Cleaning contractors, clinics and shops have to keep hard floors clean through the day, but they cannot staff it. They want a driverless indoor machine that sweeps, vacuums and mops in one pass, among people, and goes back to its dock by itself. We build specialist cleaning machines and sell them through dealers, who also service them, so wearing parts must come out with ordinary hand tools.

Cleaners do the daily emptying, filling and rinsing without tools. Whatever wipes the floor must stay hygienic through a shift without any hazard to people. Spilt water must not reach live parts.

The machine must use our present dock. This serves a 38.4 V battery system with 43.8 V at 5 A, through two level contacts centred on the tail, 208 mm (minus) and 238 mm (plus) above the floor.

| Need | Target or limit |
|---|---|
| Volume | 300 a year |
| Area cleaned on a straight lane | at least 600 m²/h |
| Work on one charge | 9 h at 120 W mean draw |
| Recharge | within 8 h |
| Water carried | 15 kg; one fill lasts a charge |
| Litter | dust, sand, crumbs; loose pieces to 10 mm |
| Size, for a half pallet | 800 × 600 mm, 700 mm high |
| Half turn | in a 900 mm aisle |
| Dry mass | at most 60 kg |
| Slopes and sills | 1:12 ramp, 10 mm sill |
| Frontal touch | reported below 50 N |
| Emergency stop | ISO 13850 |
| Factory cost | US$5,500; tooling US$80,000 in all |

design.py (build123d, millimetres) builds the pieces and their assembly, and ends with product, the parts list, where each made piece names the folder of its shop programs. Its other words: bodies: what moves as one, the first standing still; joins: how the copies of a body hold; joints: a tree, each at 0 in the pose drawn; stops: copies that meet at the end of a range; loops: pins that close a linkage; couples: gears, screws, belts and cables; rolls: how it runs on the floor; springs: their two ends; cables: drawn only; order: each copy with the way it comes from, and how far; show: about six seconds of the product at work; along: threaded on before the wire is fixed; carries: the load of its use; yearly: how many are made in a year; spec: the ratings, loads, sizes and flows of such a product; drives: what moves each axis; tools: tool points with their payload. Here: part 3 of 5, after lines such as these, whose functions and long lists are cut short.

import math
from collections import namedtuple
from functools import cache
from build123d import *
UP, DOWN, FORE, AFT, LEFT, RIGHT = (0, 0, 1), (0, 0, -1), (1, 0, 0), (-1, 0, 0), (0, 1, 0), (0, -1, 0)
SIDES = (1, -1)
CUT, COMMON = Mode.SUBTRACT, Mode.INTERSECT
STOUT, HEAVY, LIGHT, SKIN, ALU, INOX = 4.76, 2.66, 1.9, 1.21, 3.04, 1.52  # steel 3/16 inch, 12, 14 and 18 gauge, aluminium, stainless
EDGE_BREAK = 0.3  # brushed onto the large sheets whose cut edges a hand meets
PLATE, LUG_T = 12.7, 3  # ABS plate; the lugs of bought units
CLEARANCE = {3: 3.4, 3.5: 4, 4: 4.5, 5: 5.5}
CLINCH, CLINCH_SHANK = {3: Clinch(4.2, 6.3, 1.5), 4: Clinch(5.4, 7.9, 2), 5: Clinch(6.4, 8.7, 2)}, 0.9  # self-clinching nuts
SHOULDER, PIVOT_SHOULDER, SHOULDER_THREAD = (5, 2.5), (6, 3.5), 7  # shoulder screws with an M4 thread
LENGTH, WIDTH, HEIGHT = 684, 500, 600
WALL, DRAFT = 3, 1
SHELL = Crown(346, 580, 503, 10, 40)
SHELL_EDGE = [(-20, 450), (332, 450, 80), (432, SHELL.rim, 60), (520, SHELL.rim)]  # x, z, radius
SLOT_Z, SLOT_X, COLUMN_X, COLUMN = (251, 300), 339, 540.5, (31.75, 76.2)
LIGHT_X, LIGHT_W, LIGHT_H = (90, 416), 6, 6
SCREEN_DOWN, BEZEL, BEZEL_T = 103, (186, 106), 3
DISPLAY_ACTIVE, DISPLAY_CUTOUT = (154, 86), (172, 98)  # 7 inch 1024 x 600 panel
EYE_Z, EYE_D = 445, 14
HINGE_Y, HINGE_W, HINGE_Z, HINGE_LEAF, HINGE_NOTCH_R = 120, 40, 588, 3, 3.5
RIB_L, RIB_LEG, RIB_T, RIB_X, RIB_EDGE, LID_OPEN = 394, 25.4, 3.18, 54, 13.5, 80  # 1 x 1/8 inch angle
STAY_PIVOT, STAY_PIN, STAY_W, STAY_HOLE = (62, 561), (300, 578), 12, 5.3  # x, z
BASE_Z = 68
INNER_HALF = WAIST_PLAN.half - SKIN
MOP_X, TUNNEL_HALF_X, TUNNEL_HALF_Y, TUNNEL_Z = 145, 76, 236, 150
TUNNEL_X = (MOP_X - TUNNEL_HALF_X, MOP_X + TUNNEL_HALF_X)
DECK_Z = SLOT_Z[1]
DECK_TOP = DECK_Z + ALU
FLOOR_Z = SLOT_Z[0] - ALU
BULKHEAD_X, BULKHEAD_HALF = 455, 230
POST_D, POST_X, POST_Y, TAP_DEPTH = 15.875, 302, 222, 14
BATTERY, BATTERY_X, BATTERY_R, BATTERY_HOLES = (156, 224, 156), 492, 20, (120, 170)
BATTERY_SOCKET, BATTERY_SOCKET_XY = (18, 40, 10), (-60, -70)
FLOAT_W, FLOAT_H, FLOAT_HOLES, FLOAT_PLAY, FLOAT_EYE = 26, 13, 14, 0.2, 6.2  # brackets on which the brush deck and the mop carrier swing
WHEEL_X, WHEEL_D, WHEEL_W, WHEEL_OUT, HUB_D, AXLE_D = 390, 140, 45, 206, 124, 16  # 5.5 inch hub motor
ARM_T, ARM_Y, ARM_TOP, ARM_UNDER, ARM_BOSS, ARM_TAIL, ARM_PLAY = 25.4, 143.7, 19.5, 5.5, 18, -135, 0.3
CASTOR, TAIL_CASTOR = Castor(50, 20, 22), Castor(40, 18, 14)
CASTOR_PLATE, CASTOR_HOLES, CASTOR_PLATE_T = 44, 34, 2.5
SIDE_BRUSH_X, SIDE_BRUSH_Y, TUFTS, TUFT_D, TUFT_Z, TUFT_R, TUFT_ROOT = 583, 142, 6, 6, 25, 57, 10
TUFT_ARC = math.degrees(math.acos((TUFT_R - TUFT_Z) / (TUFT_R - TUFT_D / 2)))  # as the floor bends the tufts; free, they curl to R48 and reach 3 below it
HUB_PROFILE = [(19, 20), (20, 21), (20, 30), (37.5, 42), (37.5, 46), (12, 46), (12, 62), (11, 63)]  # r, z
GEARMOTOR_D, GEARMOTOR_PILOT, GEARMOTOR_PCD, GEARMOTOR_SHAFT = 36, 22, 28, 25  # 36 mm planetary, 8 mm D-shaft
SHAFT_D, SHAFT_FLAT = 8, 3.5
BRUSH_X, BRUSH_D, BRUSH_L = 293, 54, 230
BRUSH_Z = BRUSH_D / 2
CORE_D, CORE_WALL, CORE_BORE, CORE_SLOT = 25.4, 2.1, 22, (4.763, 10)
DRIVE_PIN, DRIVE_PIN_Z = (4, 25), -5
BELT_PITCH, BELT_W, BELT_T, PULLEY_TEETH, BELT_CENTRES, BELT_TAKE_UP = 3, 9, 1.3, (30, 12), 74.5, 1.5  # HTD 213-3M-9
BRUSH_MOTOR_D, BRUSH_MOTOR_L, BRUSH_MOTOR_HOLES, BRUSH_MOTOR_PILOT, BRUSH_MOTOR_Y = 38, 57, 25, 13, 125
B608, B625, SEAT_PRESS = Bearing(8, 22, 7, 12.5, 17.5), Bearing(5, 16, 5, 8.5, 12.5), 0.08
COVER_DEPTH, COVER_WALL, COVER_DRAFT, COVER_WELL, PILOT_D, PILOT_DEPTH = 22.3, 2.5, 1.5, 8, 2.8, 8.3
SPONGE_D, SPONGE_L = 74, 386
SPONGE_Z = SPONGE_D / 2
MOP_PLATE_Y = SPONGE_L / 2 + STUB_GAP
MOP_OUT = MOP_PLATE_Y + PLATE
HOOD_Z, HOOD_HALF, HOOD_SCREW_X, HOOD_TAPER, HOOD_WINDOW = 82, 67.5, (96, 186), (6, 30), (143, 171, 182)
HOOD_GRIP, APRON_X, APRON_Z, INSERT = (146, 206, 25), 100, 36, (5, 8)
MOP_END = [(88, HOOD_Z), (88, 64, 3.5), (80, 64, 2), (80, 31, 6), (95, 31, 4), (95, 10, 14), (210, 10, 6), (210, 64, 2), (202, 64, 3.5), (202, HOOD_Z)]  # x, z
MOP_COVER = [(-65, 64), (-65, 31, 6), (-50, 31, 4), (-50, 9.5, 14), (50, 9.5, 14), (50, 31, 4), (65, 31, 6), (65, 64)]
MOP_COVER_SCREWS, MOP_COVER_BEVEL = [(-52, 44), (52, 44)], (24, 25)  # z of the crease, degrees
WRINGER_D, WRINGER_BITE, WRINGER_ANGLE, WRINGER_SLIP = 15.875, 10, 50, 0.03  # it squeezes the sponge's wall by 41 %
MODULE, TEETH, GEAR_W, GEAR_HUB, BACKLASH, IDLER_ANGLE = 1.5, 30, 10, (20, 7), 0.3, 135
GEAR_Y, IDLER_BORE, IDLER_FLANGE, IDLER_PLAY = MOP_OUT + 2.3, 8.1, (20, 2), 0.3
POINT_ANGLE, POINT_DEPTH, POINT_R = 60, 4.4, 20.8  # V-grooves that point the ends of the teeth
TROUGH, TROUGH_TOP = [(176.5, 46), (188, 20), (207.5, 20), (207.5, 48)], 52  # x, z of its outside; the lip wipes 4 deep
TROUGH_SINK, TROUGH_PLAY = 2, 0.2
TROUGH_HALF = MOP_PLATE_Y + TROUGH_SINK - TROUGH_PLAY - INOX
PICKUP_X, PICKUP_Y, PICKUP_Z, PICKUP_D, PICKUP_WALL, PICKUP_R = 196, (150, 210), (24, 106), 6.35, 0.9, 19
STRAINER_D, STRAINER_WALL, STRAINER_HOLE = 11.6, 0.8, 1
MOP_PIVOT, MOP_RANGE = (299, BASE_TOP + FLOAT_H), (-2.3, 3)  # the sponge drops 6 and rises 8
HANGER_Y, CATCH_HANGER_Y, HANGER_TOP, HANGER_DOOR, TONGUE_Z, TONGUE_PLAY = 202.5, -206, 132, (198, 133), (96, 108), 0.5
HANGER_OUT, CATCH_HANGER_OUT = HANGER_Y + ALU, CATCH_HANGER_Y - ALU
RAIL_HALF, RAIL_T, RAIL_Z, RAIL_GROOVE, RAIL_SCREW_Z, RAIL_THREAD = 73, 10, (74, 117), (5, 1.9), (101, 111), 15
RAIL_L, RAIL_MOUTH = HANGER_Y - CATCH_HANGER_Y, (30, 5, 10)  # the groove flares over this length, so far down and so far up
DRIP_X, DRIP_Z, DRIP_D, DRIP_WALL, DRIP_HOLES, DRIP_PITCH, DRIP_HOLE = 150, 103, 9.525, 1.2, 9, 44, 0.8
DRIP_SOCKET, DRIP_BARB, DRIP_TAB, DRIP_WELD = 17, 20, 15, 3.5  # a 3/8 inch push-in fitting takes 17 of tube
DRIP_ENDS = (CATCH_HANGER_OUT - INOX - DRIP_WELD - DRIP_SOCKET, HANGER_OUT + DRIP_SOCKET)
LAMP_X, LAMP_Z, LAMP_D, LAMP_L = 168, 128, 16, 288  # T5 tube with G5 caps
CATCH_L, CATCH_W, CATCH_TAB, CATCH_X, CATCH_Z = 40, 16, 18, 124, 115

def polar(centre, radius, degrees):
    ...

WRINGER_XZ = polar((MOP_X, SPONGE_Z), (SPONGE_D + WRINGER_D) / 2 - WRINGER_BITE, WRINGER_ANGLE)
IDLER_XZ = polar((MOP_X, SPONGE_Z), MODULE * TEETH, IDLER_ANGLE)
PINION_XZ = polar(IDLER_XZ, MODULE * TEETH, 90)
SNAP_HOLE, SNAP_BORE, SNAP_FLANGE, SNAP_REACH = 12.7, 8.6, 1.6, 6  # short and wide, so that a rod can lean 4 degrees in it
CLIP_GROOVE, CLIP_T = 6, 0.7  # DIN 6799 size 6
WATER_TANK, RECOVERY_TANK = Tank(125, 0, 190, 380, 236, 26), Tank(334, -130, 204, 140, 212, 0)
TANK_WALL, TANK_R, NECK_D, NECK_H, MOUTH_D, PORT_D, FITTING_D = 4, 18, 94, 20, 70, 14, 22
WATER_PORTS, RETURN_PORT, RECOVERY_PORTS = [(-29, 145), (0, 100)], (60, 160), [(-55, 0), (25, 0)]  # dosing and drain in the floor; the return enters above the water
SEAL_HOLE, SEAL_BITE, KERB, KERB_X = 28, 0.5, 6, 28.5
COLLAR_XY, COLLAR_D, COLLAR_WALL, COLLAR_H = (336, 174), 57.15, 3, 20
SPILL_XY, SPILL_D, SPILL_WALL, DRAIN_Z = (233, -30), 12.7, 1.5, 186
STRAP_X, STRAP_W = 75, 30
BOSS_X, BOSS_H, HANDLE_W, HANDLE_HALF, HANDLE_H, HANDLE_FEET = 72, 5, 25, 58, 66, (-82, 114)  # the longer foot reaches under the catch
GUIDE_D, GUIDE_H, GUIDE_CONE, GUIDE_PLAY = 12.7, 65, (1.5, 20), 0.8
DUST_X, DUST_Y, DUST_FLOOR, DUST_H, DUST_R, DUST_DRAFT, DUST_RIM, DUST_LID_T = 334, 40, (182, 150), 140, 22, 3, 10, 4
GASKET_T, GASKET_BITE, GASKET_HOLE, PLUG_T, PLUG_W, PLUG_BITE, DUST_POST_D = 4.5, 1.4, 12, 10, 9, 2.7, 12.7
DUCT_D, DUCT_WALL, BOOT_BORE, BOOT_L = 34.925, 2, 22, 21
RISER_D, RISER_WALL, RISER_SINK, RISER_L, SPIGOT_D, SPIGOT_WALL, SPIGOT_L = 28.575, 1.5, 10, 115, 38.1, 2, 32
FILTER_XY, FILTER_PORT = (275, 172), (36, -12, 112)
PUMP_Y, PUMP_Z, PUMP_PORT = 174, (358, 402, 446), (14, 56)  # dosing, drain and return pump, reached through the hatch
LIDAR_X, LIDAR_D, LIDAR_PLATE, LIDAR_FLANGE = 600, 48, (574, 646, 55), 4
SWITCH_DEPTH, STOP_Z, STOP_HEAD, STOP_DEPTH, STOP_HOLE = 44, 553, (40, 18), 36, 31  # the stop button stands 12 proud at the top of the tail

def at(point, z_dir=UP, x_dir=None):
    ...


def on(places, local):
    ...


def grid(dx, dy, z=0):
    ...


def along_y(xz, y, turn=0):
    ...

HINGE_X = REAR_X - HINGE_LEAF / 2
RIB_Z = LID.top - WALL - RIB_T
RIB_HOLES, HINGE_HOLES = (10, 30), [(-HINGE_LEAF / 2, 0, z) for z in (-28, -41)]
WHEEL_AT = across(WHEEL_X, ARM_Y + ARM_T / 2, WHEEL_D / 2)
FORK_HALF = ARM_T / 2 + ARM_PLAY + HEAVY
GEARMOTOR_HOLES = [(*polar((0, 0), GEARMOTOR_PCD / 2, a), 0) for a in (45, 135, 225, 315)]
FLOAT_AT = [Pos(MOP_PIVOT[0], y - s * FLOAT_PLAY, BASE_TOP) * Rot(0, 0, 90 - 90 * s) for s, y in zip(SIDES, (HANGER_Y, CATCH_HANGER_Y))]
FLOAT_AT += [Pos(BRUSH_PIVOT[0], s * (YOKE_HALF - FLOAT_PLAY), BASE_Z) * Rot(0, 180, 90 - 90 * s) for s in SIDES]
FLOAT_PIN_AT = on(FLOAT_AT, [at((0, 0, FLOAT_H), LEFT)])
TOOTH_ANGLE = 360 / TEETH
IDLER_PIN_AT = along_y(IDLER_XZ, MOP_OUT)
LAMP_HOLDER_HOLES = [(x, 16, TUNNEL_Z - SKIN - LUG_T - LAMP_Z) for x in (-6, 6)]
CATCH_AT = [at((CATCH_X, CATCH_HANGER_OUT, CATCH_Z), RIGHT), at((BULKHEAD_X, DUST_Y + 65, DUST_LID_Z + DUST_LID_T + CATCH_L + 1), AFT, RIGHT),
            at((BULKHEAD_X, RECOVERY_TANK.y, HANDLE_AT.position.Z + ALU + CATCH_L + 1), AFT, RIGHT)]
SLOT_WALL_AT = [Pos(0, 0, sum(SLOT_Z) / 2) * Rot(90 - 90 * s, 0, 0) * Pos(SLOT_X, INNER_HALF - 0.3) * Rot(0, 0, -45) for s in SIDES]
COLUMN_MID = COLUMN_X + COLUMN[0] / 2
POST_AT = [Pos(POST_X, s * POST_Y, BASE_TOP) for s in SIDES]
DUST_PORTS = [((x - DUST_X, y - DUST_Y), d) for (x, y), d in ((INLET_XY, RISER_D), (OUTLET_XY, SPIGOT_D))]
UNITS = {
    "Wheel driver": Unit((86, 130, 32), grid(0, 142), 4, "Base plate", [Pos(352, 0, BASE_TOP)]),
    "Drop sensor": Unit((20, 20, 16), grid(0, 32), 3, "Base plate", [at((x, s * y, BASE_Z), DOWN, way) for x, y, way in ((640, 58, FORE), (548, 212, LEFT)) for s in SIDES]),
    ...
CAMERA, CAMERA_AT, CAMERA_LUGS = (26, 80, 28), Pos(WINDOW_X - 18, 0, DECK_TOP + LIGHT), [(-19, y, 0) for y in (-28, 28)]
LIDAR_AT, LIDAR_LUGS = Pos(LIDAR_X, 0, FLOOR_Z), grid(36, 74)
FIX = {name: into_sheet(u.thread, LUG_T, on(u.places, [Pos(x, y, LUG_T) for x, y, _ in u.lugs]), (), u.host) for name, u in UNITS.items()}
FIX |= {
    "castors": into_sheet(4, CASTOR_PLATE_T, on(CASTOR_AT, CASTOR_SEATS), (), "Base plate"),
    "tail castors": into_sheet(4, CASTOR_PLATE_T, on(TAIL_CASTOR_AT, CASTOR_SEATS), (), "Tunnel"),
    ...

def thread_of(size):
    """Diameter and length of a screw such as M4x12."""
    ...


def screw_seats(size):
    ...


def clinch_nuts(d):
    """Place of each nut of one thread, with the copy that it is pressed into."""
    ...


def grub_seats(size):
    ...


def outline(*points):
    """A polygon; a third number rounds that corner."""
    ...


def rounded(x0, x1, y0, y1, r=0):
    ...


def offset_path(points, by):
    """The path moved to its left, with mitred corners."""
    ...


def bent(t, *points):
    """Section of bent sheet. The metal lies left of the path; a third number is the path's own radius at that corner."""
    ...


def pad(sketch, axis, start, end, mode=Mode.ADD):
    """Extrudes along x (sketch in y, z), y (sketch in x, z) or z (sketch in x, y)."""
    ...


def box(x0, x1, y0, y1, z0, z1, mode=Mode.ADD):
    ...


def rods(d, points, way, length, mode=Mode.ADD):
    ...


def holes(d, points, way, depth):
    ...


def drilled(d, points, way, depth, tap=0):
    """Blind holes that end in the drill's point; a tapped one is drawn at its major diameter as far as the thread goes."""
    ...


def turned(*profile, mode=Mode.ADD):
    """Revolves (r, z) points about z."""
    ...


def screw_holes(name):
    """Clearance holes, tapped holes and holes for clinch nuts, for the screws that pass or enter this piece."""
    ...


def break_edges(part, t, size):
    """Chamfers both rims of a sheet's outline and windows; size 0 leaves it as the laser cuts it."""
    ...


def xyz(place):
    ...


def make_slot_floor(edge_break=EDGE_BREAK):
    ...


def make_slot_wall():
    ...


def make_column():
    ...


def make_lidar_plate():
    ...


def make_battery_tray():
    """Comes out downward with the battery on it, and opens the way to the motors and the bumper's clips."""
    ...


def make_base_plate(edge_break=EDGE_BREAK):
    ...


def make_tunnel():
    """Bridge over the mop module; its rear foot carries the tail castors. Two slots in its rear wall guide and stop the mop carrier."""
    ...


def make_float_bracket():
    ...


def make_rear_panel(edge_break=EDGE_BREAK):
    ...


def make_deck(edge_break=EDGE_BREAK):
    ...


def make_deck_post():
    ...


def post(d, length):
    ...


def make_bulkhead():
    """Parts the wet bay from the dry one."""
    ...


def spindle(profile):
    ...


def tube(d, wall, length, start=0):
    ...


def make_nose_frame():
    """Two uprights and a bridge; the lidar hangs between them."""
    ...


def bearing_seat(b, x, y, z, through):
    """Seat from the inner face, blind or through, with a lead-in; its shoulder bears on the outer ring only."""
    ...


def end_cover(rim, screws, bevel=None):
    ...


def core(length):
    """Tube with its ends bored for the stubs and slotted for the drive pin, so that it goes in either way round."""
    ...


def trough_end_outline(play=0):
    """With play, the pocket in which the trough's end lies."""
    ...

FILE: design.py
def mop_plate(side):
    """Two screws of the hood free the right plate; sponge and trough then slide out."""
    with BuildPart() as part:
        pad(outline(*MOP_END), "y", 0, PLATE)
        bearing_seat(B608, MOP_X, 0, SPONGE_Z, True)
        bearing_seat(B625, WRINGER_XZ[0], 0, WRINGER_XZ[1], side > 0)  # open on the left, where a sleeve backs the inner ring as the wringer is pressed in
        pad(trough_end_outline(TROUGH_PLAY), "y", 0, TROUGH_SINK, CUT)
        drilled(INSERT[0], [(x, PLATE / 2, HOOD_Z) for x in HOOD_SCREW_X], DOWN, INSERT[1] + 1.5)
        drilled(PILOT_D, [(MOP_X + x, PLATE, z) for x, z in MOP_COVER_SCREWS], RIGHT, PILOT_DEPTH)
        if side > 0:
            holes(SHAFT_D, [(IDLER_XZ[0], 0, IDLER_XZ[1])], LEFT, PLATE)
        else:
            mirror(about=Plane.XZ, mode=Mode.REPLACE)
    return part.part


def make_left_mop_plate():
    return mop_plate(1)


def make_right_mop_plate():
    return mop_plate(-1)


def make_mop_cover():
    return end_cover(MOP_COVER, MOP_COVER_SCREWS, MOP_COVER_BEVEL)


def make_mop_hood():
    """Its edges run in the rails, tapered where they enter; its ears stop on the rails' ends, and it is pulled out by its grip."""
    (aside, along), (g0, g1, reach), (w0, w1, half) = HOOD_TAPER, HOOD_GRIP, HOOD_WINDOW
    edge = [(RAIL_HALF - 1, -MOP_OUT, 1), (RAIL_HALF - 1, CATCH_HANGER_Y), (HOOD_HALF, CATCH_HANGER_Y), (HOOD_HALF, MOP_OUT - along, 20), (HOOD_HALF - aside, MOP_OUT, 4)]
    grip = [(g0, -MOP_OUT, 2), (g0, -MOP_OUT - reach, 6), (g1, -MOP_OUT - reach, 6), (g1, -MOP_OUT, 2)]
    with BuildPart() as part:
        pad(outline(*[(MOP_X + x, *rest) for x, *rest in edge], *[(MOP_X - x, *rest) for x, *rest in edge[::-1]], *grip), "z", HOOD_Z, HOOD_Z + INOX)
        pad(rounded(g0 + 7, g1 - 7, 6 - MOP_OUT - reach, -MOP_OUT - 2, 6), "z", 0, HEIGHT, CUT)
        pad(rounded(w0, w1, -half, half, 8), "z", 0, HEIGHT, CUT)  # water and light pass here, and meet only sponge, wringer and trough
        holes(PICKUP_D + 0.15, [(PICKUP_X, PICKUP_Y[0], 0)], UP, HEIGHT)
        screw_holes("Mop hood")
    return part.part


def make_mop_apron(edge_break=EDGE_BREAK):
    """Hangs behind the sponge, and stops spray and the light that passes a worn one."""
    with BuildPart() as part:
        box(APRON_X, APRON_X + INOX, 0.3 - MOP_PLATE_Y, MOP_PLATE_Y - 0.3, APRON_Z, HOOD_Z)
        break_edges(part, INOX, edge_break)
    return part.part


def make_trough():
    with BuildPart() as part:
        pad(bent(INOX, *TROUGH), "y", -TROUGH_HALF, TROUGH_HALF)
    return part.part


def make_trough_end():
    with BuildPart() as part:
        pad(trough_end_outline(), "y", -INOX / 2, INOX / 2)
    return part.part


def make_pickup_tube():
    (y0, y1), (z0, z1) = PICKUP_Y, PICKUP_Z
    with BuildPart() as part:
        with BuildLine() as path:
            FilletPolyline((PICKUP_X, y0, z0), (PICKUP_X, y0, z1), (PICKUP_X, y1, z1), radius=PICKUP_R)
        with BuildSketch(Plane((PICKUP_X, y0, z0))):
            Circle(PICKUP_D / 2)
            Circle(PICKUP_D / 2 - PICKUP_WALL, mode=CUT)
        sweep(path=path.wire())
    return part.part


def make_sponge_core():
    return core(SPONGE_L)


def wringer_end(side):
    """The left journal is pressed into its bearing, the right one slips out of it."""
    r, y = (B625.bore - WRINGER_SLIP * (side < 0)) / 2, MOP_PLATE_Y
    profile = [(WRINGER_D / 2, y - 2), (WRINGER_D / 2 - 0.5, y - 1.5), (3.75, y - 1.5), (3.75, y), (r, y), (r, y + B625.width), (r - 0.9, y + B625.width + 1.4)]
    return [(r, side * z) for r, z in profile]


def make_wringer():
    return spindle(wringer_end(-1)[::-1] + wringer_end(1))


def gear_outline():
    """Involute teeth, 20 degrees pressure angle."""
    pitch = MODULE * TEETH / 2
    base, root, tip = pitch * math.cos(math.radians(20)), pitch - 1.25 * MODULE, pitch + MODULE
    involute = lambda r: math.degrees(math.tan(a := math.acos(min(base / r, 1))) - a)
    half = lambda r: TOOTH_ANGLE / 4 - math.degrees(BACKLASH / 2 / pitch) + involute(pitch) - involute(r)
    radii = [base + (tip - base) * k / 4 for k in range(5)]
    with BuildSketch(mode=Mode.PRIVATE) as sketch:
        with BuildLine():
            for k in range(TEETH):
                mid = k * TOOTH_ANGLE
                for s in SIDES:
                    Line(polar((0, 0), root, mid + s * half(base)), polar((0, 0), base, mid + s * half(base)))
                    Spline([polar((0, 0), r, mid + s * half(r)) for r in radii])
                RadiusArc(polar((0, 0), tip, mid + half(tip)), polar((0, 0), tip, mid - half(tip)), tip)
                RadiusArc(polar((0, 0), root, mid + TOOTH_ANGLE - half(base)), polar((0, 0), root, mid + half(base)), root)
        make_face()
    return sketch.sketch


def point_teeth(face, inward):
    """A V-groove in each gap leaves a ridge on each tooth's end, so that the idler turns the gear into mesh as the module comes home."""
    half, tip = (POINT_DEPTH + 1) * math.tan(math.radians(POINT_ANGLE / 2)), MODULE * (TEETH + 2) / 2
    low, high = face + inward * POINT_DEPTH, face - inward
    with BuildPart(mode=Mode.PRIVATE) as groove:
        turned((0, low), (half, high), (0, high))
        pad(outline((0, low), (half, high), (-half, high)), "x", 0, tip + 1 - POINT_R)
    for k in range(TEETH):
        add(Rot(0, 0, (k + 0.5) * TOOTH_ANGLE) * Pos(POINT_R, 0) * groove.part, mode=CUT)


def make_gear():
    d, h = GEAR_HUB
    with BuildPart() as part:
        pad(gear_outline(), "z", 0, GEAR_W)
        point_teeth(0, 1)
        rods(d, [(0, 0, GEAR_W)], UP, h)
        holes(SHAFT_D, [(0, 0, 0)], UP, GEAR_W + h)
        holes(4, [(0, 0, GEAR_W + h / 2)], FORE, d)
    return part.part


def make_idler():
    with BuildPart() as part:
        pad(gear_outline(), "z", 0, GEAR_W)
        point_teeth(GEAR_W, -1)
        holes(IDLER_BORE, [(0, 0, 0)], UP, GEAR_W)
    return part.part


def idler_pin_profile():
    """z from the outer face of the mop plate, against which a lock nut draws its flange."""
    (flange, t), r, neck = IDLER_FLANGE, SHAFT_D / 2 - 0.01, 0.5 - PLATE
    groove = t + GEAR_W + 2 * IDLER_PLAY
    return [(2.3, neck - 11), (3, neck - 10.3), (3, neck - 2), (2.3, neck - 2), (2.3, neck), (r - 0.5, neck), (r, neck + 0.5), (r, 0), (flange / 2, 0), (flange / 2, t), (r, t),
            (r, groove), (CLIP_GROOVE / 2, groove), (CLIP_GROOVE / 2, groove + 0.8), (r, groove + 0.8), (r, groove + 2.8), (r - 0.5, groove + 3.3)]


def make_idler_pin():
    return spindle(idler_pin_profile())


GROOVE_Z = (HOOD_Z + INOX - RAIL_GROOVE[1], HOOD_Z + INOX)  # the carrier rests on the hood


def rail_section():
    (low, high), x = GROOVE_Z, RAIL_T - RAIL_GROOVE[0]
    return [(0, RAIL_Z[0]), (RAIL_T, RAIL_Z[0]), (RAIL_T, low), (x, low), (x, high), (RAIL_T, high), (RAIL_T, RAIL_Z[1]), (0, RAIL_Z[1])]


def rail_mouth(side):
    """y, z of the flare at one end of the groove."""
    (low, high), (length, down, up), end = GROOVE_Z, RAIL_MOUTH, RAIL_L / 2
    return [(side * y, z) for y, z in ((end, low - down), (end - length, low), (end - length, high), (end, high + up))]


def make_rail():
    with BuildPart() as part:
        pad(outline(*rail_section()), "y", -RAIL_L / 2, RAIL_L / 2)
        for s in SIDES:
            pad(outline(*rail_mouth(s)), "x", RAIL_T - RAIL_GROOVE[0], RAIL_T, CUT)
            drilled(3.3, [(RAIL_T / 2, s * RAIL_L / 2, z) for z in RAIL_SCREW_Z], (0, -s, 0), RAIL_THREAD + 3, 4)
    return part.part


def hanger(y, *lower_edge):
    """An arm of the mop carrier, which rides on the sponge by its own weight: a tongue for the tunnel's slot, the ends of both rails, an eye."""
    (x, z), (low, high), tip, heel = MOP_PIVOT, TONGUE_Z, TUNNEL_X[0] - 8, MOP_X - RAIL_HALF - 1
    upper_edge = [(PICKUP_X + 9, HANGER_TOP, 10), (heel + 24, HANGER_TOP, 10), (heel, RAIL_Z[1] + 1, 4), (heel, high, 1)]
    pad(outline((tip, low, 2), *lower_edge, (x + 9, z - 11, 8), (x + 9, z + 7, 8), *upper_edge, (tip, high, 2)), "y", y, y + ALU)
    holes(FLOAT_EYE, [(x, y, z)], LEFT, ALU)
    holes(DRIP_D + 0.2, [(DRIP_X, y, DRIP_Z)], LEFT, ALU)


def make_drive_hanger():
    with BuildPart() as part:
        hanger(HANGER_Y, (138, TONGUE_Z[0], 3), (144, 88, 3), (TUNNEL_X[1], 88, 10))  # the idler passes under its rear half
        holes(GEARMOTOR_PILOT + 0.2, [(PINION_XZ[0], HANGER_Y, PINION_XZ[1])], LEFT, ALU)
        holes(12.3, [(PICKUP_X, HANGER_Y, PICKUP_Z[1])], LEFT, ALU)
        screw_holes("Drive hanger")
    return part.part


def make_catch_hanger():
    arches = [(85, TONGUE_Z[0], 3), (90, 105, 3), (136, 105, 3), (141, 94, 3), (160, 94, 3), (166, 116, 5), (203, 116, 5), (206, 94, 3)]  # for the idler, the magnet and the pickup tube
    with BuildPart() as part:
        hanger(CATCH_HANGER_OUT, *arches, (TUNNEL_X[1], 94, 10))
        holes(4, [xyz(CATCH_AT[0])], LEFT, ALU)
        screw_holes("Catch hanger")
    return part.part


def drip_holes():
    return [(0, (k - DRIP_HOLES // 2) * DRIP_PITCH, -DRIP_D / 2) for k in range(DRIP_HOLES)]


def make_drip_bar():
    start, end = DRIP_ENDS
    with BuildPart() as part:
        rods(DRIP_D, [(0, start, 0)], LEFT, end - start)
        holes(DRIP_D - 2 * DRIP_WALL, [(0, start, 0)], LEFT, end - start)
        holes(DRIP_HOLE, drip_holes(), UP, DRIP_D / 2)
    return part.part


def make_drip_tab():
    """Welded on the drip bar and screwed to the hanger, it keeps the holes on the sponge."""
    with BuildPart() as part:
        with BuildSketch():
            SlotCenterPoint((0, DRIP_TAB / 2), (0, 0), DRIP_TAB)
        extrude(amount=INOX)
        holes(DRIP_D + 0.15, [(0, 0, 0)], UP, INOX)
        holes(CLEARANCE[3], [(0, DRIP_TAB, 0)], UP, INOX)
    return part.part


def make_reflector():
    with BuildPart() as part:
        pad(bent(SKIN, (LAMP_X + 28, LAMP_Z), (LAMP_X + 16, TUNNEL_Z), (LAMP_X - 16, TUNNEL_Z), (LAMP_X - 28, LAMP_Z)), "y", -LAMP_L / 2 - 24, LAMP_L / 2 + 24)
        screw_holes("Reflector")
    return part.part


def make_turn_catch():
    with BuildPart() as part:
        pad(bent(LIGHT, (-CATCH_L, CATCH_TAB), (-CATCH_L, 0), (CATCH_W / 2 + 1, 0)), "x", -CATCH_W / 2, CATCH_W / 2)
        pad(outline((-CATCH_W / 2, -99), (CATCH_W / 2, -99), (CATCH_W / 2, CATCH_W / 2, 7.5), (-CATCH_W / 2, CATCH_W / 2, 7.5)), "z", 0, CATCH_TAB, COMMON)
        holes(STAY_HOLE, [(0, 0, 0)], UP, LIGHT)
    return part.part


# ================================================================ tanks and dust box
@cache
def tank_body(t, inset=0):
    with BuildPart() as part:
        box(inset - t.length / 2, t.length / 2 - inset, inset - t.width / 2, t.width / 2 - inset, inset, t.height - inset)
        fillet(part.edges(), TANK_R - inset)
        rods(NECK_D - 2 * inset, [(t.neck_x, 0, t.height - inset)], UP, NECK_H)
        root, top = part.edges().filter_by(GeomType.CIRCLE).filter_by(lambda e: e.is_closed).sort_by(Axis.Z)
        fillet(top, 6 - inset)
        fillet(root, 2 + inset)
    return part.part


def tank(t, ports, top_ports):
    with BuildPart() as part:
        add(tank_body(t))
        add(tank_body(t, TANK_WALL), mode=CUT)
        holes(MOUTH_D, [(t.neck_x, 0, t.height + NECK_H)], DOWN, TANK_WALL + 1)
        holes(PORT_D, [(*p, 0) for p in ports], UP, TANK_WALL + 1)
        holes(PORT_D, [(*p, t.height) for p in top_ports], DOWN, TANK_WALL + 1)
    return part.part


def make_water_tank():
    return tank(WATER_TANK, WATER_PORTS, [RETURN_PORT])


def make_recovery_tank():
    return tank(RECOVERY_TANK, RECOVERY_PORTS, [(s * BOSS_X, 0) for s in SIDES])


def make_tank_handle():
    """A bridge over the cap. The tank's catch holds it down against the springs of the couplings."""
    (tail, tongue), x, half = HANDLE_FEET, HANDLE_HALF, HANDLE_W / 2
    with BuildPart() as part:
        pad(bent(ALU, (tail, 0), (-x, 0), (-x, HANDLE_H - ALU), (x, HANDLE_H - ALU), (x, 0), (tongue, 0)), "y", -half, half)
        pad(rounded(tail, tongue, -half, half, 5), "z", 0, HANDLE_H, COMMON)
        holes(CLEARANCE[5], grid(2 * BOSS_X, 0), UP, ALU)
    return part.part


def tank_guide_profile():
    (tip, cone), r = GUIDE_CONE, GUIDE_D / 2
    return [(r - 0.5, 0), (r, 0.5), (r, GUIDE_H - cone), (tip, GUIDE_H)]


def make_tank_guide():
    """One at each corner of the recovery tank; they centre it before its plugs reach the sockets."""
    with BuildPart() as part:
        add(spindle(tank_guide_profile()))
        drilled(4.2, [(0, 0, 0)], UP, TAP_DEPTH + 3.75, 5)
    return part.part


def make_hose_collar():
    """The pumps' hoses pass the deck in it, above any spill."""
    return tube(COLLAR_D, COLLAR_WALL, ALU + COLLAR_H)


def make_spill_pipe():
    """Leads what is spilt on the deck past the electrics to the floor, ahead of the sponge."""
    return tube(SPILL_D, SPILL_WALL, DECK_TOP - BASE_Z + 4)

def make_tank_strap():
    y, top = WATER_TANK.width / 2 + 0.3, DECK_TOP + WATER_TANK.height
    with BuildPart() as part:
        pad(bent(SKIN, (-y - 23, DECK_TOP), (-y, DECK_TOP), (-y, top), (y, top), (y, DECK_TOP), (y + 23, DECK_TOP)), "x", STRAP_X - STRAP_W / 2, STRAP_X + STRAP_W / 2)
        screw_holes("Tank strap")
    return part.part


def dust_corners(grow):
    a, b = DUST_FLOOR[0] / 2 + grow, DUST_FLOOR[1] / 2 + grow
    return [(x, y, DUST_R + grow) for x, y in ((-a, -b), (a, -b), (a, b), (-a, b))]


def dust_outline(grow):
    return outline(*dust_corners(grow))


DUST_MOUTH = DUST_H * math.tan(math.radians(DUST_DRAFT))
PLUG_GROW = (DUST_H - PLUG_T) * math.tan(math.radians(DUST_DRAFT)) - WALL + PLUG_BITE


@cache
def dust_body(inset=0):
    """The tub as a plug that hangs from a plate, its rim."""
    with BuildPart() as part:
        floor = Plane.XY.offset(inset) * dust_outline(inset * (math.tan(math.radians(DUST_DRAFT)) - 1))
        extrude(floor, DUST_H - WALL, dir=UP, taper=-DUST_DRAFT)
        fillet(part.edges().group_by(Axis.Z)[0], 8 - inset)
        neck = part.edges().group_by(Axis.Z)[-1]
        box(-150, 150, -135, 135, DUST_H - WALL + inset, DUST_H + 10 + inset)
        fillet([e for e in part.edges() if any((e.center() - n.center()).length < 0.01 for n in neck)], 1 + inset)
    return part.part


def make_dust_box():
    with BuildPart() as part:
        add(dust_body())
        add(dust_body(WALL), mode=CUT)
        pad(dust_outline(DUST_MOUTH + DUST_RIM), "z", -1, DUST_H + 1, COMMON)
        for port, d in DUST_PORTS:
            holes(d + 0.2, [(*port, 0)], UP, WALL + 1)
        holes(CLEARANCE[5], [(0, 0, 0)], UP, WALL + 1)
    return part.part


def make_dust_lid():
    with BuildPart() as part:
        pad(dust_outline(DUST_MOUTH + DUST_RIM + 3), "z", 0, DUST_LID_T)
        holes(CLEARANCE[5], [(0, 0, 0)], UP, DUST_LID_T)
    return part.part


def make_dust_lid_gasket():
    """Soft foam that plugs into the mouth of the box, so that the lid needs no clamping force."""
    with BuildPart() as part:
        pad(dust_outline(PLUG_GROW), "z", -PLUG_T, 0)
        pad(dust_outline(PLUG_GROW - PLUG_W), "z", -PLUG_T, 0, CUT)
    return part.part


def make_deck_gasket():
    """The dust box stands on it, and it grips the box's two spigots all round."""
    with BuildPart() as part:
        pad(dust_outline(0), "z", 0, GASKET_T)
        for port, d in DUST_PORTS:
            holes(d - 2 * GASKET_BITE, [(*port, 0)], UP, GASKET_T)
        holes(GASKET_HOLE, [(0, 0, 0)], UP, GASKET_T)  # head of the post's screw
    return part.part


def make_dust_post():
    return post(DUST_POST_D, DUST_H - WALL)


def make_riser():
    return tube(RISER_D, RISER_WALL, RISER_L)


def make_filter_spigot():
    return tube(SPIGOT_D, SPIGOT_WALL, SPIGOT_L)


# ================================================================ standard parts
BUTTON_HEAD = {3: (5.7, 1.65), 4: (7.6, 2.2), 5: (9.5, 2.75)}
LONG_SCREW, TAPPING_SCREW = FIX["column"].size, FIX["mop covers"].size


def make_screw(size):
    d, length = thread_of(size)
    head, high = {LONG_SCREW: (7, 4), TAPPING_SCREW: (6.6, 2.9)}.get(size) or BUTTON_HEAD[d]
    top = head / 2 - 0.3 if size == LONG_SCREW else 0.4 * d
    tip = (0.35, 2.8) if size == TAPPING_SCREW else (0.39 * d, 0.12 * d)
    return spindle([(tip[0], -length), (d / 2, tip[1] - length), (d / 2, 0), (head / 2, 0), (head / 2, 0.4 * high), (top, high)])


def make_set_screw(size):
    d, length = thread_of(size)
    return spindle([(0.39 * d, -length), (d / 2, 0.12 * d - length), (d / 2, 0)])


def make_nut(d, flats, high):
    with BuildPart() as part:
        with BuildSketch():
            RegularPolygon(flats / 2, 6, major_radius=False)
            Circle(d / 2, mode=CUT)
        extrude(amount=high)
    return part.part


def make_clinch_nut(d):
    shank, body, high = CLINCH[d]
    with BuildPart() as part:
        turned((d / 2, -CLINCH_SHANK), (shank / 2, -CLINCH_SHANK), (shank / 2, 0), (body / 2, 0), (body / 2, high), (d / 2, high))
    return part.part


def ring(outer, bore, high, start=0):
    return tube(outer, (outer - bore) / 2, high, start)


def make_clip():
    with BuildPart() as part:
        add(ring(12, CLIP_GROOVE, CLIP_T))
        pad(outline((0, -2.6), (7, -4), (7, 4), (0, 2.6)), "z", 0, CLIP_T, CUT)
    return part.part


def make_magnet(d, high):
    return spindle([(d / 2, 0), (d / 2, high)])


def make_drive_pin():
    r, length = DRIVE_PIN[0] / 2, DRIVE_PIN[1]
    return spindle([(r - 0.4, 0), (r, 0.4), (r, length - 0.4), (r - 0.4, length)])


def make_lock_nut():
    with BuildPart() as part:
        add(make_nut(6, 10, 5.2))
        turned((3, 5.2), (4.7, 5.2), (4, 7), (3, 7))
    return part.part


# ================================================================ bought units, drawn to their outside
def make_hub_stator():
    """z from the outer face of the swing arm."""
    r, face = AXLE_D / 2, WHEEL_OUT - WHEEL_W - ARM_Y - ARM_T / 2
    with BuildPart() as part:
        turned((3, -ARM_T - 12), (5.5, -ARM_T - 12), (6, -ARM_T - 11.5), (6, 1 - ARM_T), (r - 0.5, 1 - ARM_T), (r, 1.5 - ARM_T), (r, 0), (12, 0), (12, face + 10), (50, face + 10), (50, face + 35), (10, face + 35),
               (10, face + 41), (0, face + 41), (0, 0), (3, 0))
        for s in SIDES:
            box(-r, r, s * (r - 1), s * 9, -ARM_T, -3, CUT)
    return part.part


def make_hub_rotor():
    face = WHEEL_OUT - WHEEL_W - ARM_Y - ARM_T / 2
    r, out = HUB_D / 2, face + WHEEL_W
    with BuildPart() as part:
        turned((12.05, face), (r, face), (r, out, 1.5), (0, out), (0, face + 41.05), (10.05, face + 41.05), (10.05, face + 36), (50.6, face + 36), (50.6, face + 9), (12.05, face + 9))
    return part.part


def make_tyre():
    face = WHEEL_OUT - WHEEL_W - ARM_Y - ARM_T / 2
    with BuildPart() as part:
        turned((HUB_D / 2, face + 1), (WHEEL_D / 2, face + 1, 5), (WHEEL_D / 2, face + WHEEL_W - 1.5, 5), (HUB_D / 2, face + WHEEL_W - 1.5))
    return part.part


def make_castor_plate():
    with BuildPart() as part:
        pad(rounded(-CASTOR_PLATE / 2, CASTOR_PLATE / 2, -CASTOR_PLATE / 2, CASTOR_PLATE / 2, 5), "z", BASE_Z - CASTOR_PLATE_T, BASE_Z)
        turned((0, 62), (15, 62), (15, BASE_Z - 1), (0, BASE_Z - 1))
        turned((0, 56), (8, 56), (8, 58.9), (4, 58.9), (4, 62), (0, 62))
        holes(CLEARANCE[4], grid(CASTOR_HOLES, CASTOR_HOLES, BASE_Z), DOWN, CASTOR_PLATE_T)
    return part.part


def make_castor_fork(c):
    half, x, z = c.width / 2 + 1, -c.trail, c.d / 2
    low = z - 14 if c is CASTOR else z - 5
    with BuildPart() as part:
        pad(outline((x - 12, 61.95), (x - 12, low, 2), (x + 7, low, 2), (14, 50), (14, 61.95)), "y", -half - 2, half + 2)
        box(-60, 60, -half, half, 0, 58.95, CUT)
        holes(8.1, [(0, 0, 50)], UP, 20)
        rods(6, [(x, -half - 2.8, z)], LEFT, 2 * half + 5.6)
    return part.part


def make_castor_wheel(c):
    with BuildPart() as part:
        w = c.width / 2
        turned((3.05, -w - 0.9), (6, -w - 0.9), (6, -w), (c.d / 2, -w, 4), (c.d / 2, w, 4), (6, w), (6, w + 0.9), (3.05, w + 0.9))
    return part.part


def make_gearmotor(length):
    r = GEARMOTOR_D / 2
    with BuildPart() as part:
        turned((0, -length), (r - 2, -length), (r - 0.3, 2 - length), (r - 0.3, -36), (r, -36), (r, 0), (GEARMOTOR_PILOT / 2, 0), (GEARMOTOR_PILOT / 2, 2), (4.03, 2), (4.03, -12), (6.1, -12), (6.1, -16.2), (0, -16.2))
        holes(3, GEARMOTOR_HOLES, DOWN, 8)
    return part.part


def make_gearmotor_shaft():
    with BuildPart() as part:
        add(spindle([(6, -16.1), (6, -12.1), (4, -12.1), (4, GEARMOTOR_SHAFT - 0.5), (3.5, GEARMOTOR_SHAFT)]))
        box(SHAFT_FLAT, 5, -5, 5, 6, GEARMOTOR_SHAFT, CUT)
    return part.part


def make_brush_motor():
    r = BRUSH_MOTOR_D / 2
    with BuildPart() as part:
        turned((0, -BRUSH_MOTOR_L - 4), (6.5, -BRUSH_MOTOR_L - 4), (6.5, -BRUSH_MOTOR_L), (r, -BRUSH_MOTOR_L, 2), (r, 0, 2), (BRUSH_MOTOR_PILOT / 2, 0), (BRUSH_MOTOR_PILOT / 2, 3), (2.53, 3), (2.53, -12), (13, -12), (13, -48), (2.53, -48), (2.53, -55.1), (0, -55.1))
        holes(3, grid(BRUSH_MOTOR_HOLES, 0), DOWN, 6)
    return part.part


def make_brush_motor_rotor():
    with BuildPart() as part:
        add(spindle([(2.5, -55), (2.5, -47.9), (12.5, -47.9), (12.5, -12.1), (2.5, -12.1), (2.5, 23.5), (2, 24)]))
        box(2, 3, -3, 3, 12, 24, CUT)
    return part.part


def pulley_radius(teeth):
    """Over the tips of an HTD 3M pulley."""
    return teeth * BELT_PITCH / (2 * math.pi) - 0.38


def make_pulley(teeth, bore):
    r = pulley_radius(teeth)
    with BuildPart() as part:
        with BuildSketch(Plane.XY.offset(1)):
            Circle(r)
            with PolarLocations(r - 0.35, teeth):
                Circle(0.9, mode=CUT)
        extrude(amount=BELT_W + 1)
        rods(2 * r + 4, [(0, 0, 0), (0, 0, BELT_W + 2)], UP, 1)
        rods(bore + 8, [(0, 0, BELT_W + 3)], UP, 4.5)
        holes(bore, [(0, 0, 0)], UP, 20)
        holes(3, [(0, 0, BELT_W + 5)], FORE, bore / 2 + 4)
    return part.part


def make_belt():
    big, small = (pulley_radius(n) for n in PULLEY_TEETH)
    lean = math.degrees(math.asin((big - small) / BELT_CENTRES))
    with BuildPart() as part:
        with BuildSketch(Plane.XZ):
            for grow, mode in ((BELT_T, Mode.ADD), (0, CUT)):
                low, high = ([polar((0, z), r + grow, a) for a in (lean, way, 180 - lean)] for z, r, way in ((0, big, -90), (BELT_CENTRES, small, 90)))
                with BuildLine():
                    ThreePointArc(low)
                    ThreePointArc(high)
                    Line(low[0], high[0])
                    Line(low[2], high[2])
                make_face(mode=mode)
        extrude(amount=BELT_W, dir=LEFT)
    return part.part


def make_bristles():
    """A tufted sleeve with six rows."""
    with BuildPart() as part:
        with BuildSketch(Plane.XY.offset(-BRUSH_L / 2)):
            Circle(16)
            with PolarLocations(BRUSH_D / 2 - 6, 6, 30):
                Rectangle(14, 5)
            Circle(BRUSH_D / 2, mode=COMMON)
            Circle(CORE_D / 2 + 0.05, mode=CUT)
        extrude(amount=BRUSH_L)
    return part.part


def make_tuft():
    root, start = HUB_PROFILE[1][0] - TUFT_ROOT, HUB_PROFILE[1][0]
    with BuildPart() as part:
        with BuildLine(Plane.XZ) as path:
            Line((root, TUFT_Z), (start, TUFT_Z))
            CenterArc((start, TUFT_Z - TUFT_R), TUFT_R, 90, -TUFT_ARC)
        with BuildSketch(Plane((root, 0, TUFT_Z), z_dir=FORE)):
            Circle(TUFT_D / 2 - 0.03)
        sweep(path=path.wire())
    return part.part


def make_rod_bush():
    r, bore = SNAP_HOLE / 2, SNAP_BORE / 2
    with BuildPart() as part:
        turned((bore, -SNAP_REACH), (r - 0.3, -SNAP_REACH), (r + 0.4, -ALU - 0.1), (r, -ALU - 0.1), (r, 0), (8, 0), (8, SNAP_FLANGE), (bore, SNAP_FLANGE))
    return part.part


def make_shoulder_screw(d, length):
    """Beside a catch the short one leaves the wave washer 0.6 of room."""
    return spindle([(1.6, -SHOULDER_THREAD), (2, 0.5 - SHOULDER_THREAD), (2, 0), (d / 2, 0), (d / 2, length), (5, length), (5, length + 2.4), (4.4, length + 3)])


def make_thumb_screw():
    return spindle([(1.6, -20), (2, -19.5), (2, 0), (4, 0), (4, 6), (8, 6), (8, 9), (7.5, 9.5)])


def make_unit(name):
    """Body, lugs and what stands out of a bought unit."""
    u = UNITS[name]
    (x, y, z), d = u.size, u.thread
    with BuildPart() as part:
        if name in ("Blower", "Water filter", "Tank socket", "Level sensor", "Full sensor"):
            rods(x, [(0, 0, 0)], UP, z)
        else:
            foot = 1 if name in ("Pump", "Computer") else 0  # back to back on the bulkhead, each stands on its brackets, clear of the other's screws
            pad(rounded(-x / 2, x / 2, -y / 2, y / 2, min(x, y) / 12), "z", foot, z)
        for a, b, _ in u.lugs:
            with BuildSketch(mode=Mode.PRIVATE) as lug:
                inward = (0.7 * a, 0.7 * b) if name == "Blower" else (0, b) if abs(a) > x / 2 else (a, 0)
                SlotCenterPoint(((a + inward[0]) / 2, (b + inward[1]) / 2), (a, b), 2 * d + 1)
            pad(lug.sketch, "z", 0, LUG_T)
        holes(CLEARANCE[d], u.lugs, UP, LUG_T)
        if name in ("Computer", "Converter", "Wheel driver"):  # cooling fins
            for k in range(int(x // 10)):
                box(10 * k + 4 - x / 2, 10 * k + 10 - x / 2, -y, y, z - 8, z, CUT)
        if name == "Pump":
            rods(6, grid(0, 2 * PUMP_PORT[0], z), UP, PUMP_PORT[1] - z)
            holes(4, grid(0, 2 * PUMP_PORT[0], PUMP_PORT[1]), DOWN, 14)
        if name == "Water filter":  # its lid unscrews at the top, and the bowl stays full
            a, b, top = FILTER_PORT
            pad(rounded(-a - 6, a + 6, b - 6, b + 6, 5), "z", top - 32, top - 12)
            rods(6, [(s * a, b, top - 12) for s in SIDES], UP, 12)
            holes(4, [(s * a, b, top) for s in SIDES], DOWN, 18)
            pad(rounded(-4, 4, 6 - y / 2, y / 2 - 6, 3), "z", z, z + 10)
        if name == "Tank socket":
            turned((0, 0), (8, 0), (6.05, 2), (6.05, 22), (0, 22), mode=CUT)
            rods(6, [(0, 0, z)], UP, 10)
            holes(4, [(0, 0, 0)], UP, z + 10)
        if name == "Blower":
            box(-60, 0, -x / 2, 26 - x / 2, 12, 40)
            holes(42, [(0, 0, 0)], UP, 30)
            box(-60, 0, 2 - x / 2, 24 - x / 2, 14, 38, CUT)
        if name == "Bumper switch":
            box(-x, x, -2.5, 2.5, 9, z, CUT)
        if name == "Terminal block":
            holes(5, [(10 * k - 25, s * 6, z) for k in range(6) for s in SIDES], DOWN, 5)
        if name in ("Drop sensor", "Tail drop sensor"):
            holes(15, [(0, 0, z)], DOWN, 2)
    return part.part


def make_battery():
    x, y, z = BATTERY
    with BuildPart() as part:
        pad(rounded(-x / 2, x / 2, -y / 2, y / 2, BATTERY_R), "z", 0, z)
        holes(5, grid(*BATTERY_HOLES), UP, 10)
        with Locations((*BATTERY_SOCKET_XY, z)):
            Box(*BATTERY_SOCKET, align=(Align.CENTER, Align.CENTER, Align.MIN))
    return part.part


def make_lidar():
    with BuildPart() as part:
        pad(rounded(-25, 25, -42, 42, 5), "z", -LIDAR_FLANGE, 0)
        pad(rounded(-28, 28, -28, 28, 8), "z", -38, 0)
        turned((0, 0), (LIDAR_D / 2, 0), (LIDAR_D / 2, DECK_Z - FLOOR_Z - 1, 3), (0, DECK_Z - FLOOR_Z - 1))
        holes(CLEARANCE[3], LIDAR_LUGS, DOWN, LIDAR_FLANGE)
    return part.part


def make_depth_camera():
    x, y, z = CAMERA
    with BuildPart() as part:
        pad(rounded(-y / 2, y / 2, 0, z, 4), "x", -x / 2, x / 2)
        pad(rounded(-25, 0, -34, 34, 4), "z", 0, LUG_T)
        holes(CLEARANCE[3], CAMERA_LUGS, UP, LUG_T)
        holes(10, [(x / 2, k * 24, 18) for k in (-1, 0, 1)], AFT, 1.5)
    return part.part


def make_display():
    (a, b), (w, h) = DISPLAY_ACTIVE, DISPLAY_CUTOUT
    with BuildPart() as part:
        pad(rounded(2 - w / 2, w / 2 - 2, 1 - h / 2, h / 2 - 1, 3), "z", -9, 0)
        pad(rounded(-a / 2, a / 2, -b / 2, b / 2, 1), "z", 0, BEZEL_T - 1)
        box(-50, 50, -30, 30, -13, -9)
    return part.part


def make_speaker():
    return spindle([(12, -14), (12, -8), (24, -3), (26, -3), (26, 0), (24, 0), (10, -2)])


def make_eye():
    with BuildPart() as part:
        turned((0, -WALL - 0.6), (EYE_D / 2 - 0.1, -WALL - 0.6), (EYE_D / 2 - 0.1, 0), (4, 0), (4, -0.5), (0, -0.5))
        box(-9, 9, -5, 13, -WALL - 2.4, -WALL - 0.6)
    return part.part


def make_fixed_leaf():
    with BuildPart() as part:
        box(-HINGE_LEAF / 2, HINGE_LEAF / 2, -HINGE_W / 2, HINGE_W / 2, -47, -6)
        for s in SIDES:
            box(-HINGE_LEAF / 2, HINGE_LEAF / 2, s * 10.1, s * HINGE_W / 2, -6, 0)
            rods(10, [(0, s * 10.1, 0)], (0, s, 0), HINGE_W / 2 - 10.1)
        rods(5, [(0, -11, 0)], LEFT, 22)
        holes(CLEARANCE[4], HINGE_HOLES, FORE, HINGE_LEAF)
    return part.part


def make_moving_leaf():
    top, x = RIB_Z - HINGE_Z, RIB_X - HINGE_X
    with BuildPart() as part:
        box(0, x + RIB_HOLES[1] + 7, -10, 10, top - HINGE_LEAF, top)
        rods(10, [(0, -10, 0)], LEFT, 20)
        holes(5, [(0, -10, 0)], LEFT, 20)
        holes(CLEARANCE[3], [(x + h, 0, top) for h in RIB_HOLES], DOWN, HINGE_LEAF)
    return part.part


def make_light_strip():
    edge = offset_path(SHELL_EDGE, -0.2)
    with BuildPart() as part:
        pad(outline(*edge, *offset_path(edge, -LIGHT_H)[::-1]), "y", -LIGHT_W / 2, LIGHT_W / 2)
        box(*LIGHT_X, -LIGHT_W, LIGHT_W, SHELL.rim + 14, HEIGHT, COMMON)
    return part.part


def make_lamp():
    with BuildPart() as part:
        rods(LAMP_D, [(0, -LAMP_L / 2, 0)], LEFT, LAMP_L)
        rods(2.4, [(s * 2.4, -LAMP_L / 2 - 7, 0) for s in SIDES], LEFT, LAMP_L + 14)
    return part.part


def make_lamp_holder():
    top = TUNNEL_Z - SKIN - LAMP_Z
    with BuildPart() as part:
        pad(outline((-10, top), (-10, -10, 9), (10, -10, 9), (10, top)), "y", 0, 10)
        box(-10, 10, 0, 21, top - LUG_T, top)
        holes(2.4, [(s * 2.4, 0, 0) for s in SIDES], LEFT, 8)
        holes(CLEARANCE[3], LAMP_HOLDER_HOLES, UP, LUG_T)
    return part.part


def make_drip_fitting(barb):
    """Push-in fitting on the drip bar's end; z from its mouth."""
    end, grip = DRIP_SOCKET + 10, DRIP_D / 2 - 0.04
    with BuildPart() as part:
        turned((0, end), (7.5, end, 3), (7.5, 0), (DRIP_D / 2 + 0.3, 0), (grip, 1), (grip, DRIP_SOCKET), (3, DRIP_SOCKET), (3, end - 3), (0, end - 3))
        if barb:
            rods(6, [(0, -5, DRIP_BARB)], RIGHT, 15)
            holes(4, [(0, 0, DRIP_BARB)], RIGHT, 20)
    return part.part


def make_drain_socket():
    """The pickup tube plugs into it as the module comes home; z from the hanger's outer face."""
    with BuildPart() as part:
        turned((0, 18), (8, 18, 2), (8, 0), (6, 0), (6, -10), (4.5, -10), (PICKUP_D / 2 + 0.03, -8), (PICKUP_D / 2 + 0.03, 15), (0, 15))
        rods(6, [(0, -5, 11)], RIGHT, 15)
        holes(4, [(0, 0, 11)], RIGHT, 20)
    return part.part


def make_strainer():
    """Pushed on the foot of the pickup tube; z from the tube's end."""
    r, bore = STRAINER_D / 2, PICKUP_D / 2
    inner, floor = r - STRAINER_WALL, -1.1
    with BuildPart() as part:
        turned((0, floor - STRAINER_WALL), (r, floor - STRAINER_WALL), (r, 12), (bore, 12), (bore, 8), (inner, 8), (inner, floor), (0, floor))
        for k in range(12):
            holes(STRAINER_HOLE, [(0, 0, z) for z in (-0.5, 1.5, 3.5, 5.5)], (*polar((0, 0), 1, 30 * k), 0), r + 1)
    return part.part


def make_tank_fitting(d, length, bore=4):
    r = bore / 2
    with BuildPart() as part:
        turned((r, -length), (d / 2 - 0.7, -length), (d / 2, 1.5 - length), (d / 2, -2.5), (FITTING_D / 2, -2.5), (FITTING_D / 2, 0), (PORT_D / 2, 0), (PORT_D / 2, TANK_WALL), (r, TANK_WALL))
    return part.part


def tank_insert(high):
    """What is spun into a hole in a tank's top."""
    turned((0, -TANK_WALL), (PORT_D / 2, -TANK_WALL), (PORT_D / 2, 0), (FITTING_D / 2, 0), (FITTING_D / 2, high), (0, high))


def make_tank_boss():
    with BuildPart() as part:
        tank_insert(BOSS_H)
        holes(5, [(0, 0, BOSS_H)], DOWN, BOSS_H + TANK_WALL - 1.2)
    return part.part


def make_tank_elbow():
    with BuildPart() as part:
        tank_insert(2.5)
        rods(10, [(0, 0, 0)], UP, 15)
        rods(6, [(0, 0, 10)], FORE, 20)
        holes(4, [(0, 0, 10)], FORE, 20)
        holes(5, [(0, 0, 12.5)], DOWN, 20)
    return part.part


def make_drain_coupling():
    """It opens when the drain hose is plugged in; z from the rear panel's outer face."""
    with BuildPart() as part:
        turned((3.5, -26), (4.3, -26), (5, -24.5), (5, -12), (6, -12), (6, 0), (10, 0), (10, 11), (9, 12), (6, 12), (6, 2), (3.5, 2))
    return part.part


def make_port_seal():
    """Grips the flange of a fitting of the water tank; z from the deck's underside."""
    r, bore = SEAL_HOLE / 2, FITTING_D / 2 - SEAL_BITE
    with BuildPart() as part:
        turned((bore, -1.5), (r + 2, -1.5), (r + 2, 0), (r, 0), (r, ALU), (bore, ALU))
    return part.part


def make_deck_kerb():
    """Runs round the wet bay and presses on the waists, so that the deck is a tray."""
    with BuildPart() as part:
        for inset, mode in ((0, Mode.ADD), (KERB, CUT)):
            half = INNER_HALF + 0.3 - inset
            pad(rounded(KERB_X + inset, BULKHEAD_X - inset, -half, half, KERB + 1 - inset), "z", DECK_TOP, DECK_TOP + KERB, mode)
    return part.part


def make_boot():
    """Glued on the brush hood, it slides in the duct as the deck floats."""
    return ring(DUCT_D - 2 * DUCT_WALL, BOOT_BORE, BOOT_L)


def make_tank_cap():
    """Its bead snaps under the lip of the mouth."""
    r, lip = MOUTH_D / 2, -TANK_WALL - 0.3
    with BuildPart() as part:
        turned((0, 0), (r - 2.5, 0), (r - 2.5, lip - 6), (r - 1, lip - 6), (r + 0.6, lip - 1), (r, lip), (r, 0), (r + 5, 0), (r + 5, 3, 2), (0, 3))
        pad(outline((-r + 6, 3), (-r + 10, 15, 5), (r - 10, 15, 5), (r - 6, 3)), "y", -5, 5)
        holes(1.5, [(0, 20, 0)], UP, 3)  # vent
    return part.part


def make_air_filter():
    with BuildPart() as part:
        with BuildSketch(Plane.XY.offset(8)):
            add(outline(*[polar((0, 0), 35 if k % 2 else 27, 7.5 * k) for k in range(48)]))
        extrude(amount=90)
        rods(72, [(0, 0, 0), (0, 0, 98)], UP, 8)
        holes(SPIGOT_D - 1.1, [(0, 0, 0)], UP, 98)
    return part.part


def make_knob():
    return spindle([(2, -16), (2.5, -15.4), (2.5, 0), (8, 0), (7, 12), (18, 15), (18, 23), (15, 26)])


def make_panel_switch(head_d, head_h, depth=SWITCH_DEPTH):
    return spindle([(10.2, -depth), (10.2, -14), (11, -14), (11, 0), (14.5, 0), (14.5, 5), (9, 5), (9, head_h - 6), (head_d / 2, head_h - 6), (head_d / 2, head_h - 3), (head_d / 2 - 4, head_h)])


def make_fuse_holder():
    """Panel holder for a 6.3 x 32 fuse; its cap unscrews."""
    return spindle([(5.5, -42), (5.5, -12), (6, -12), (6, 0), (8.5, 0), (8.5, 3), (7, 3), (7, 14), (6, 15)])


def make_grommet(g):
    r, bore = g.hole / 2, g.bore / 2
    with BuildPart() as part:
        turned((bore, -1.5), (r + 0.7, -1.5), (r + 0.7, 0), (r, 0), (r, ALU), (r + 1.5, ALU), (r + 1.5, ALU + 2), (bore, ALU + 2))
    return part.part


if __name__ == "__main__":

    def copies(places, piece):
        return [place * piece for place in places]

    def screws(size):
        return copies(screw_seats(size), make_screw(size))

    def set_screws(size):
        return copies(grub_seats(size), make_set_screw(size))

    def nuts(d):
        return copies([place for place, _ in clinch_nuts(d)], make_clinch_nut(d))

    def units(name):
        return copies(UNITS[name].places, make_unit(name))

    axle_end = on(WHEEL_AT, [at((0, 0, -ARM_T), DOWN)])
    castor_axle = lambda c: [at((-c.trail, 0, c.d / 2), LEFT)]
    clip_on_pin = Pos(0, 0, -2 * FORK_HALF - 0.2 - CLIP_T)
    clip_on_rod = Pos(0, 0, -SNAP_REACH - CLIP_T) * Rot(0, 0, -90)
    clip_on_idler = IDLER_PIN_AT * Pos(0, 0, IDLER_FLANGE[1] + GEAR_W + 2 * IDLER_PLAY)
    idler_washer = IDLER_PIN_AT * at((0, 0, -PLATE), DOWN)
    drain_at = along_y((PICKUP_X, PICKUP_Z[1]), HANGER_OUT)
    brush_axis, sponge_axis = along_y((BRUSH_X, BRUSH_Z), 0), along_y((MOP_X, SPONGE_Z), 0)

    assembly = Compound(children=[
        make_base_plate(),  # Base plate-1
        make_battery_tray(),  # Battery tray-1
        make_tunnel(),  # Tunnel-1
        *copies(FLOAT_AT, make_float_bracket()),  # Float bracket
        *copies(FLOAT_PIN_AT, make_shoulder_screw(*PIVOT_SHOULDER)),  # Pivot screw
        make_rear_panel(),  # Rear panel-1
        make_deck(),  # Deck-1
        make_bulkhead(),  # Bulkhead-1
        *copies(POST_AT, make_deck_post()),  # Deck post
        make_nose_frame(),  # Nose frame-1
        make_slot_floor(),  # Slot floor-1
        *copies(SLOT_WALL_AT, make_slot_wall()),  # Slot wall
        Pos(COLUMN_MID, 0, SLOT_Z[0]) * make_column(),  # Column-1
        make_lidar_plate(),  # Lidar plate-1
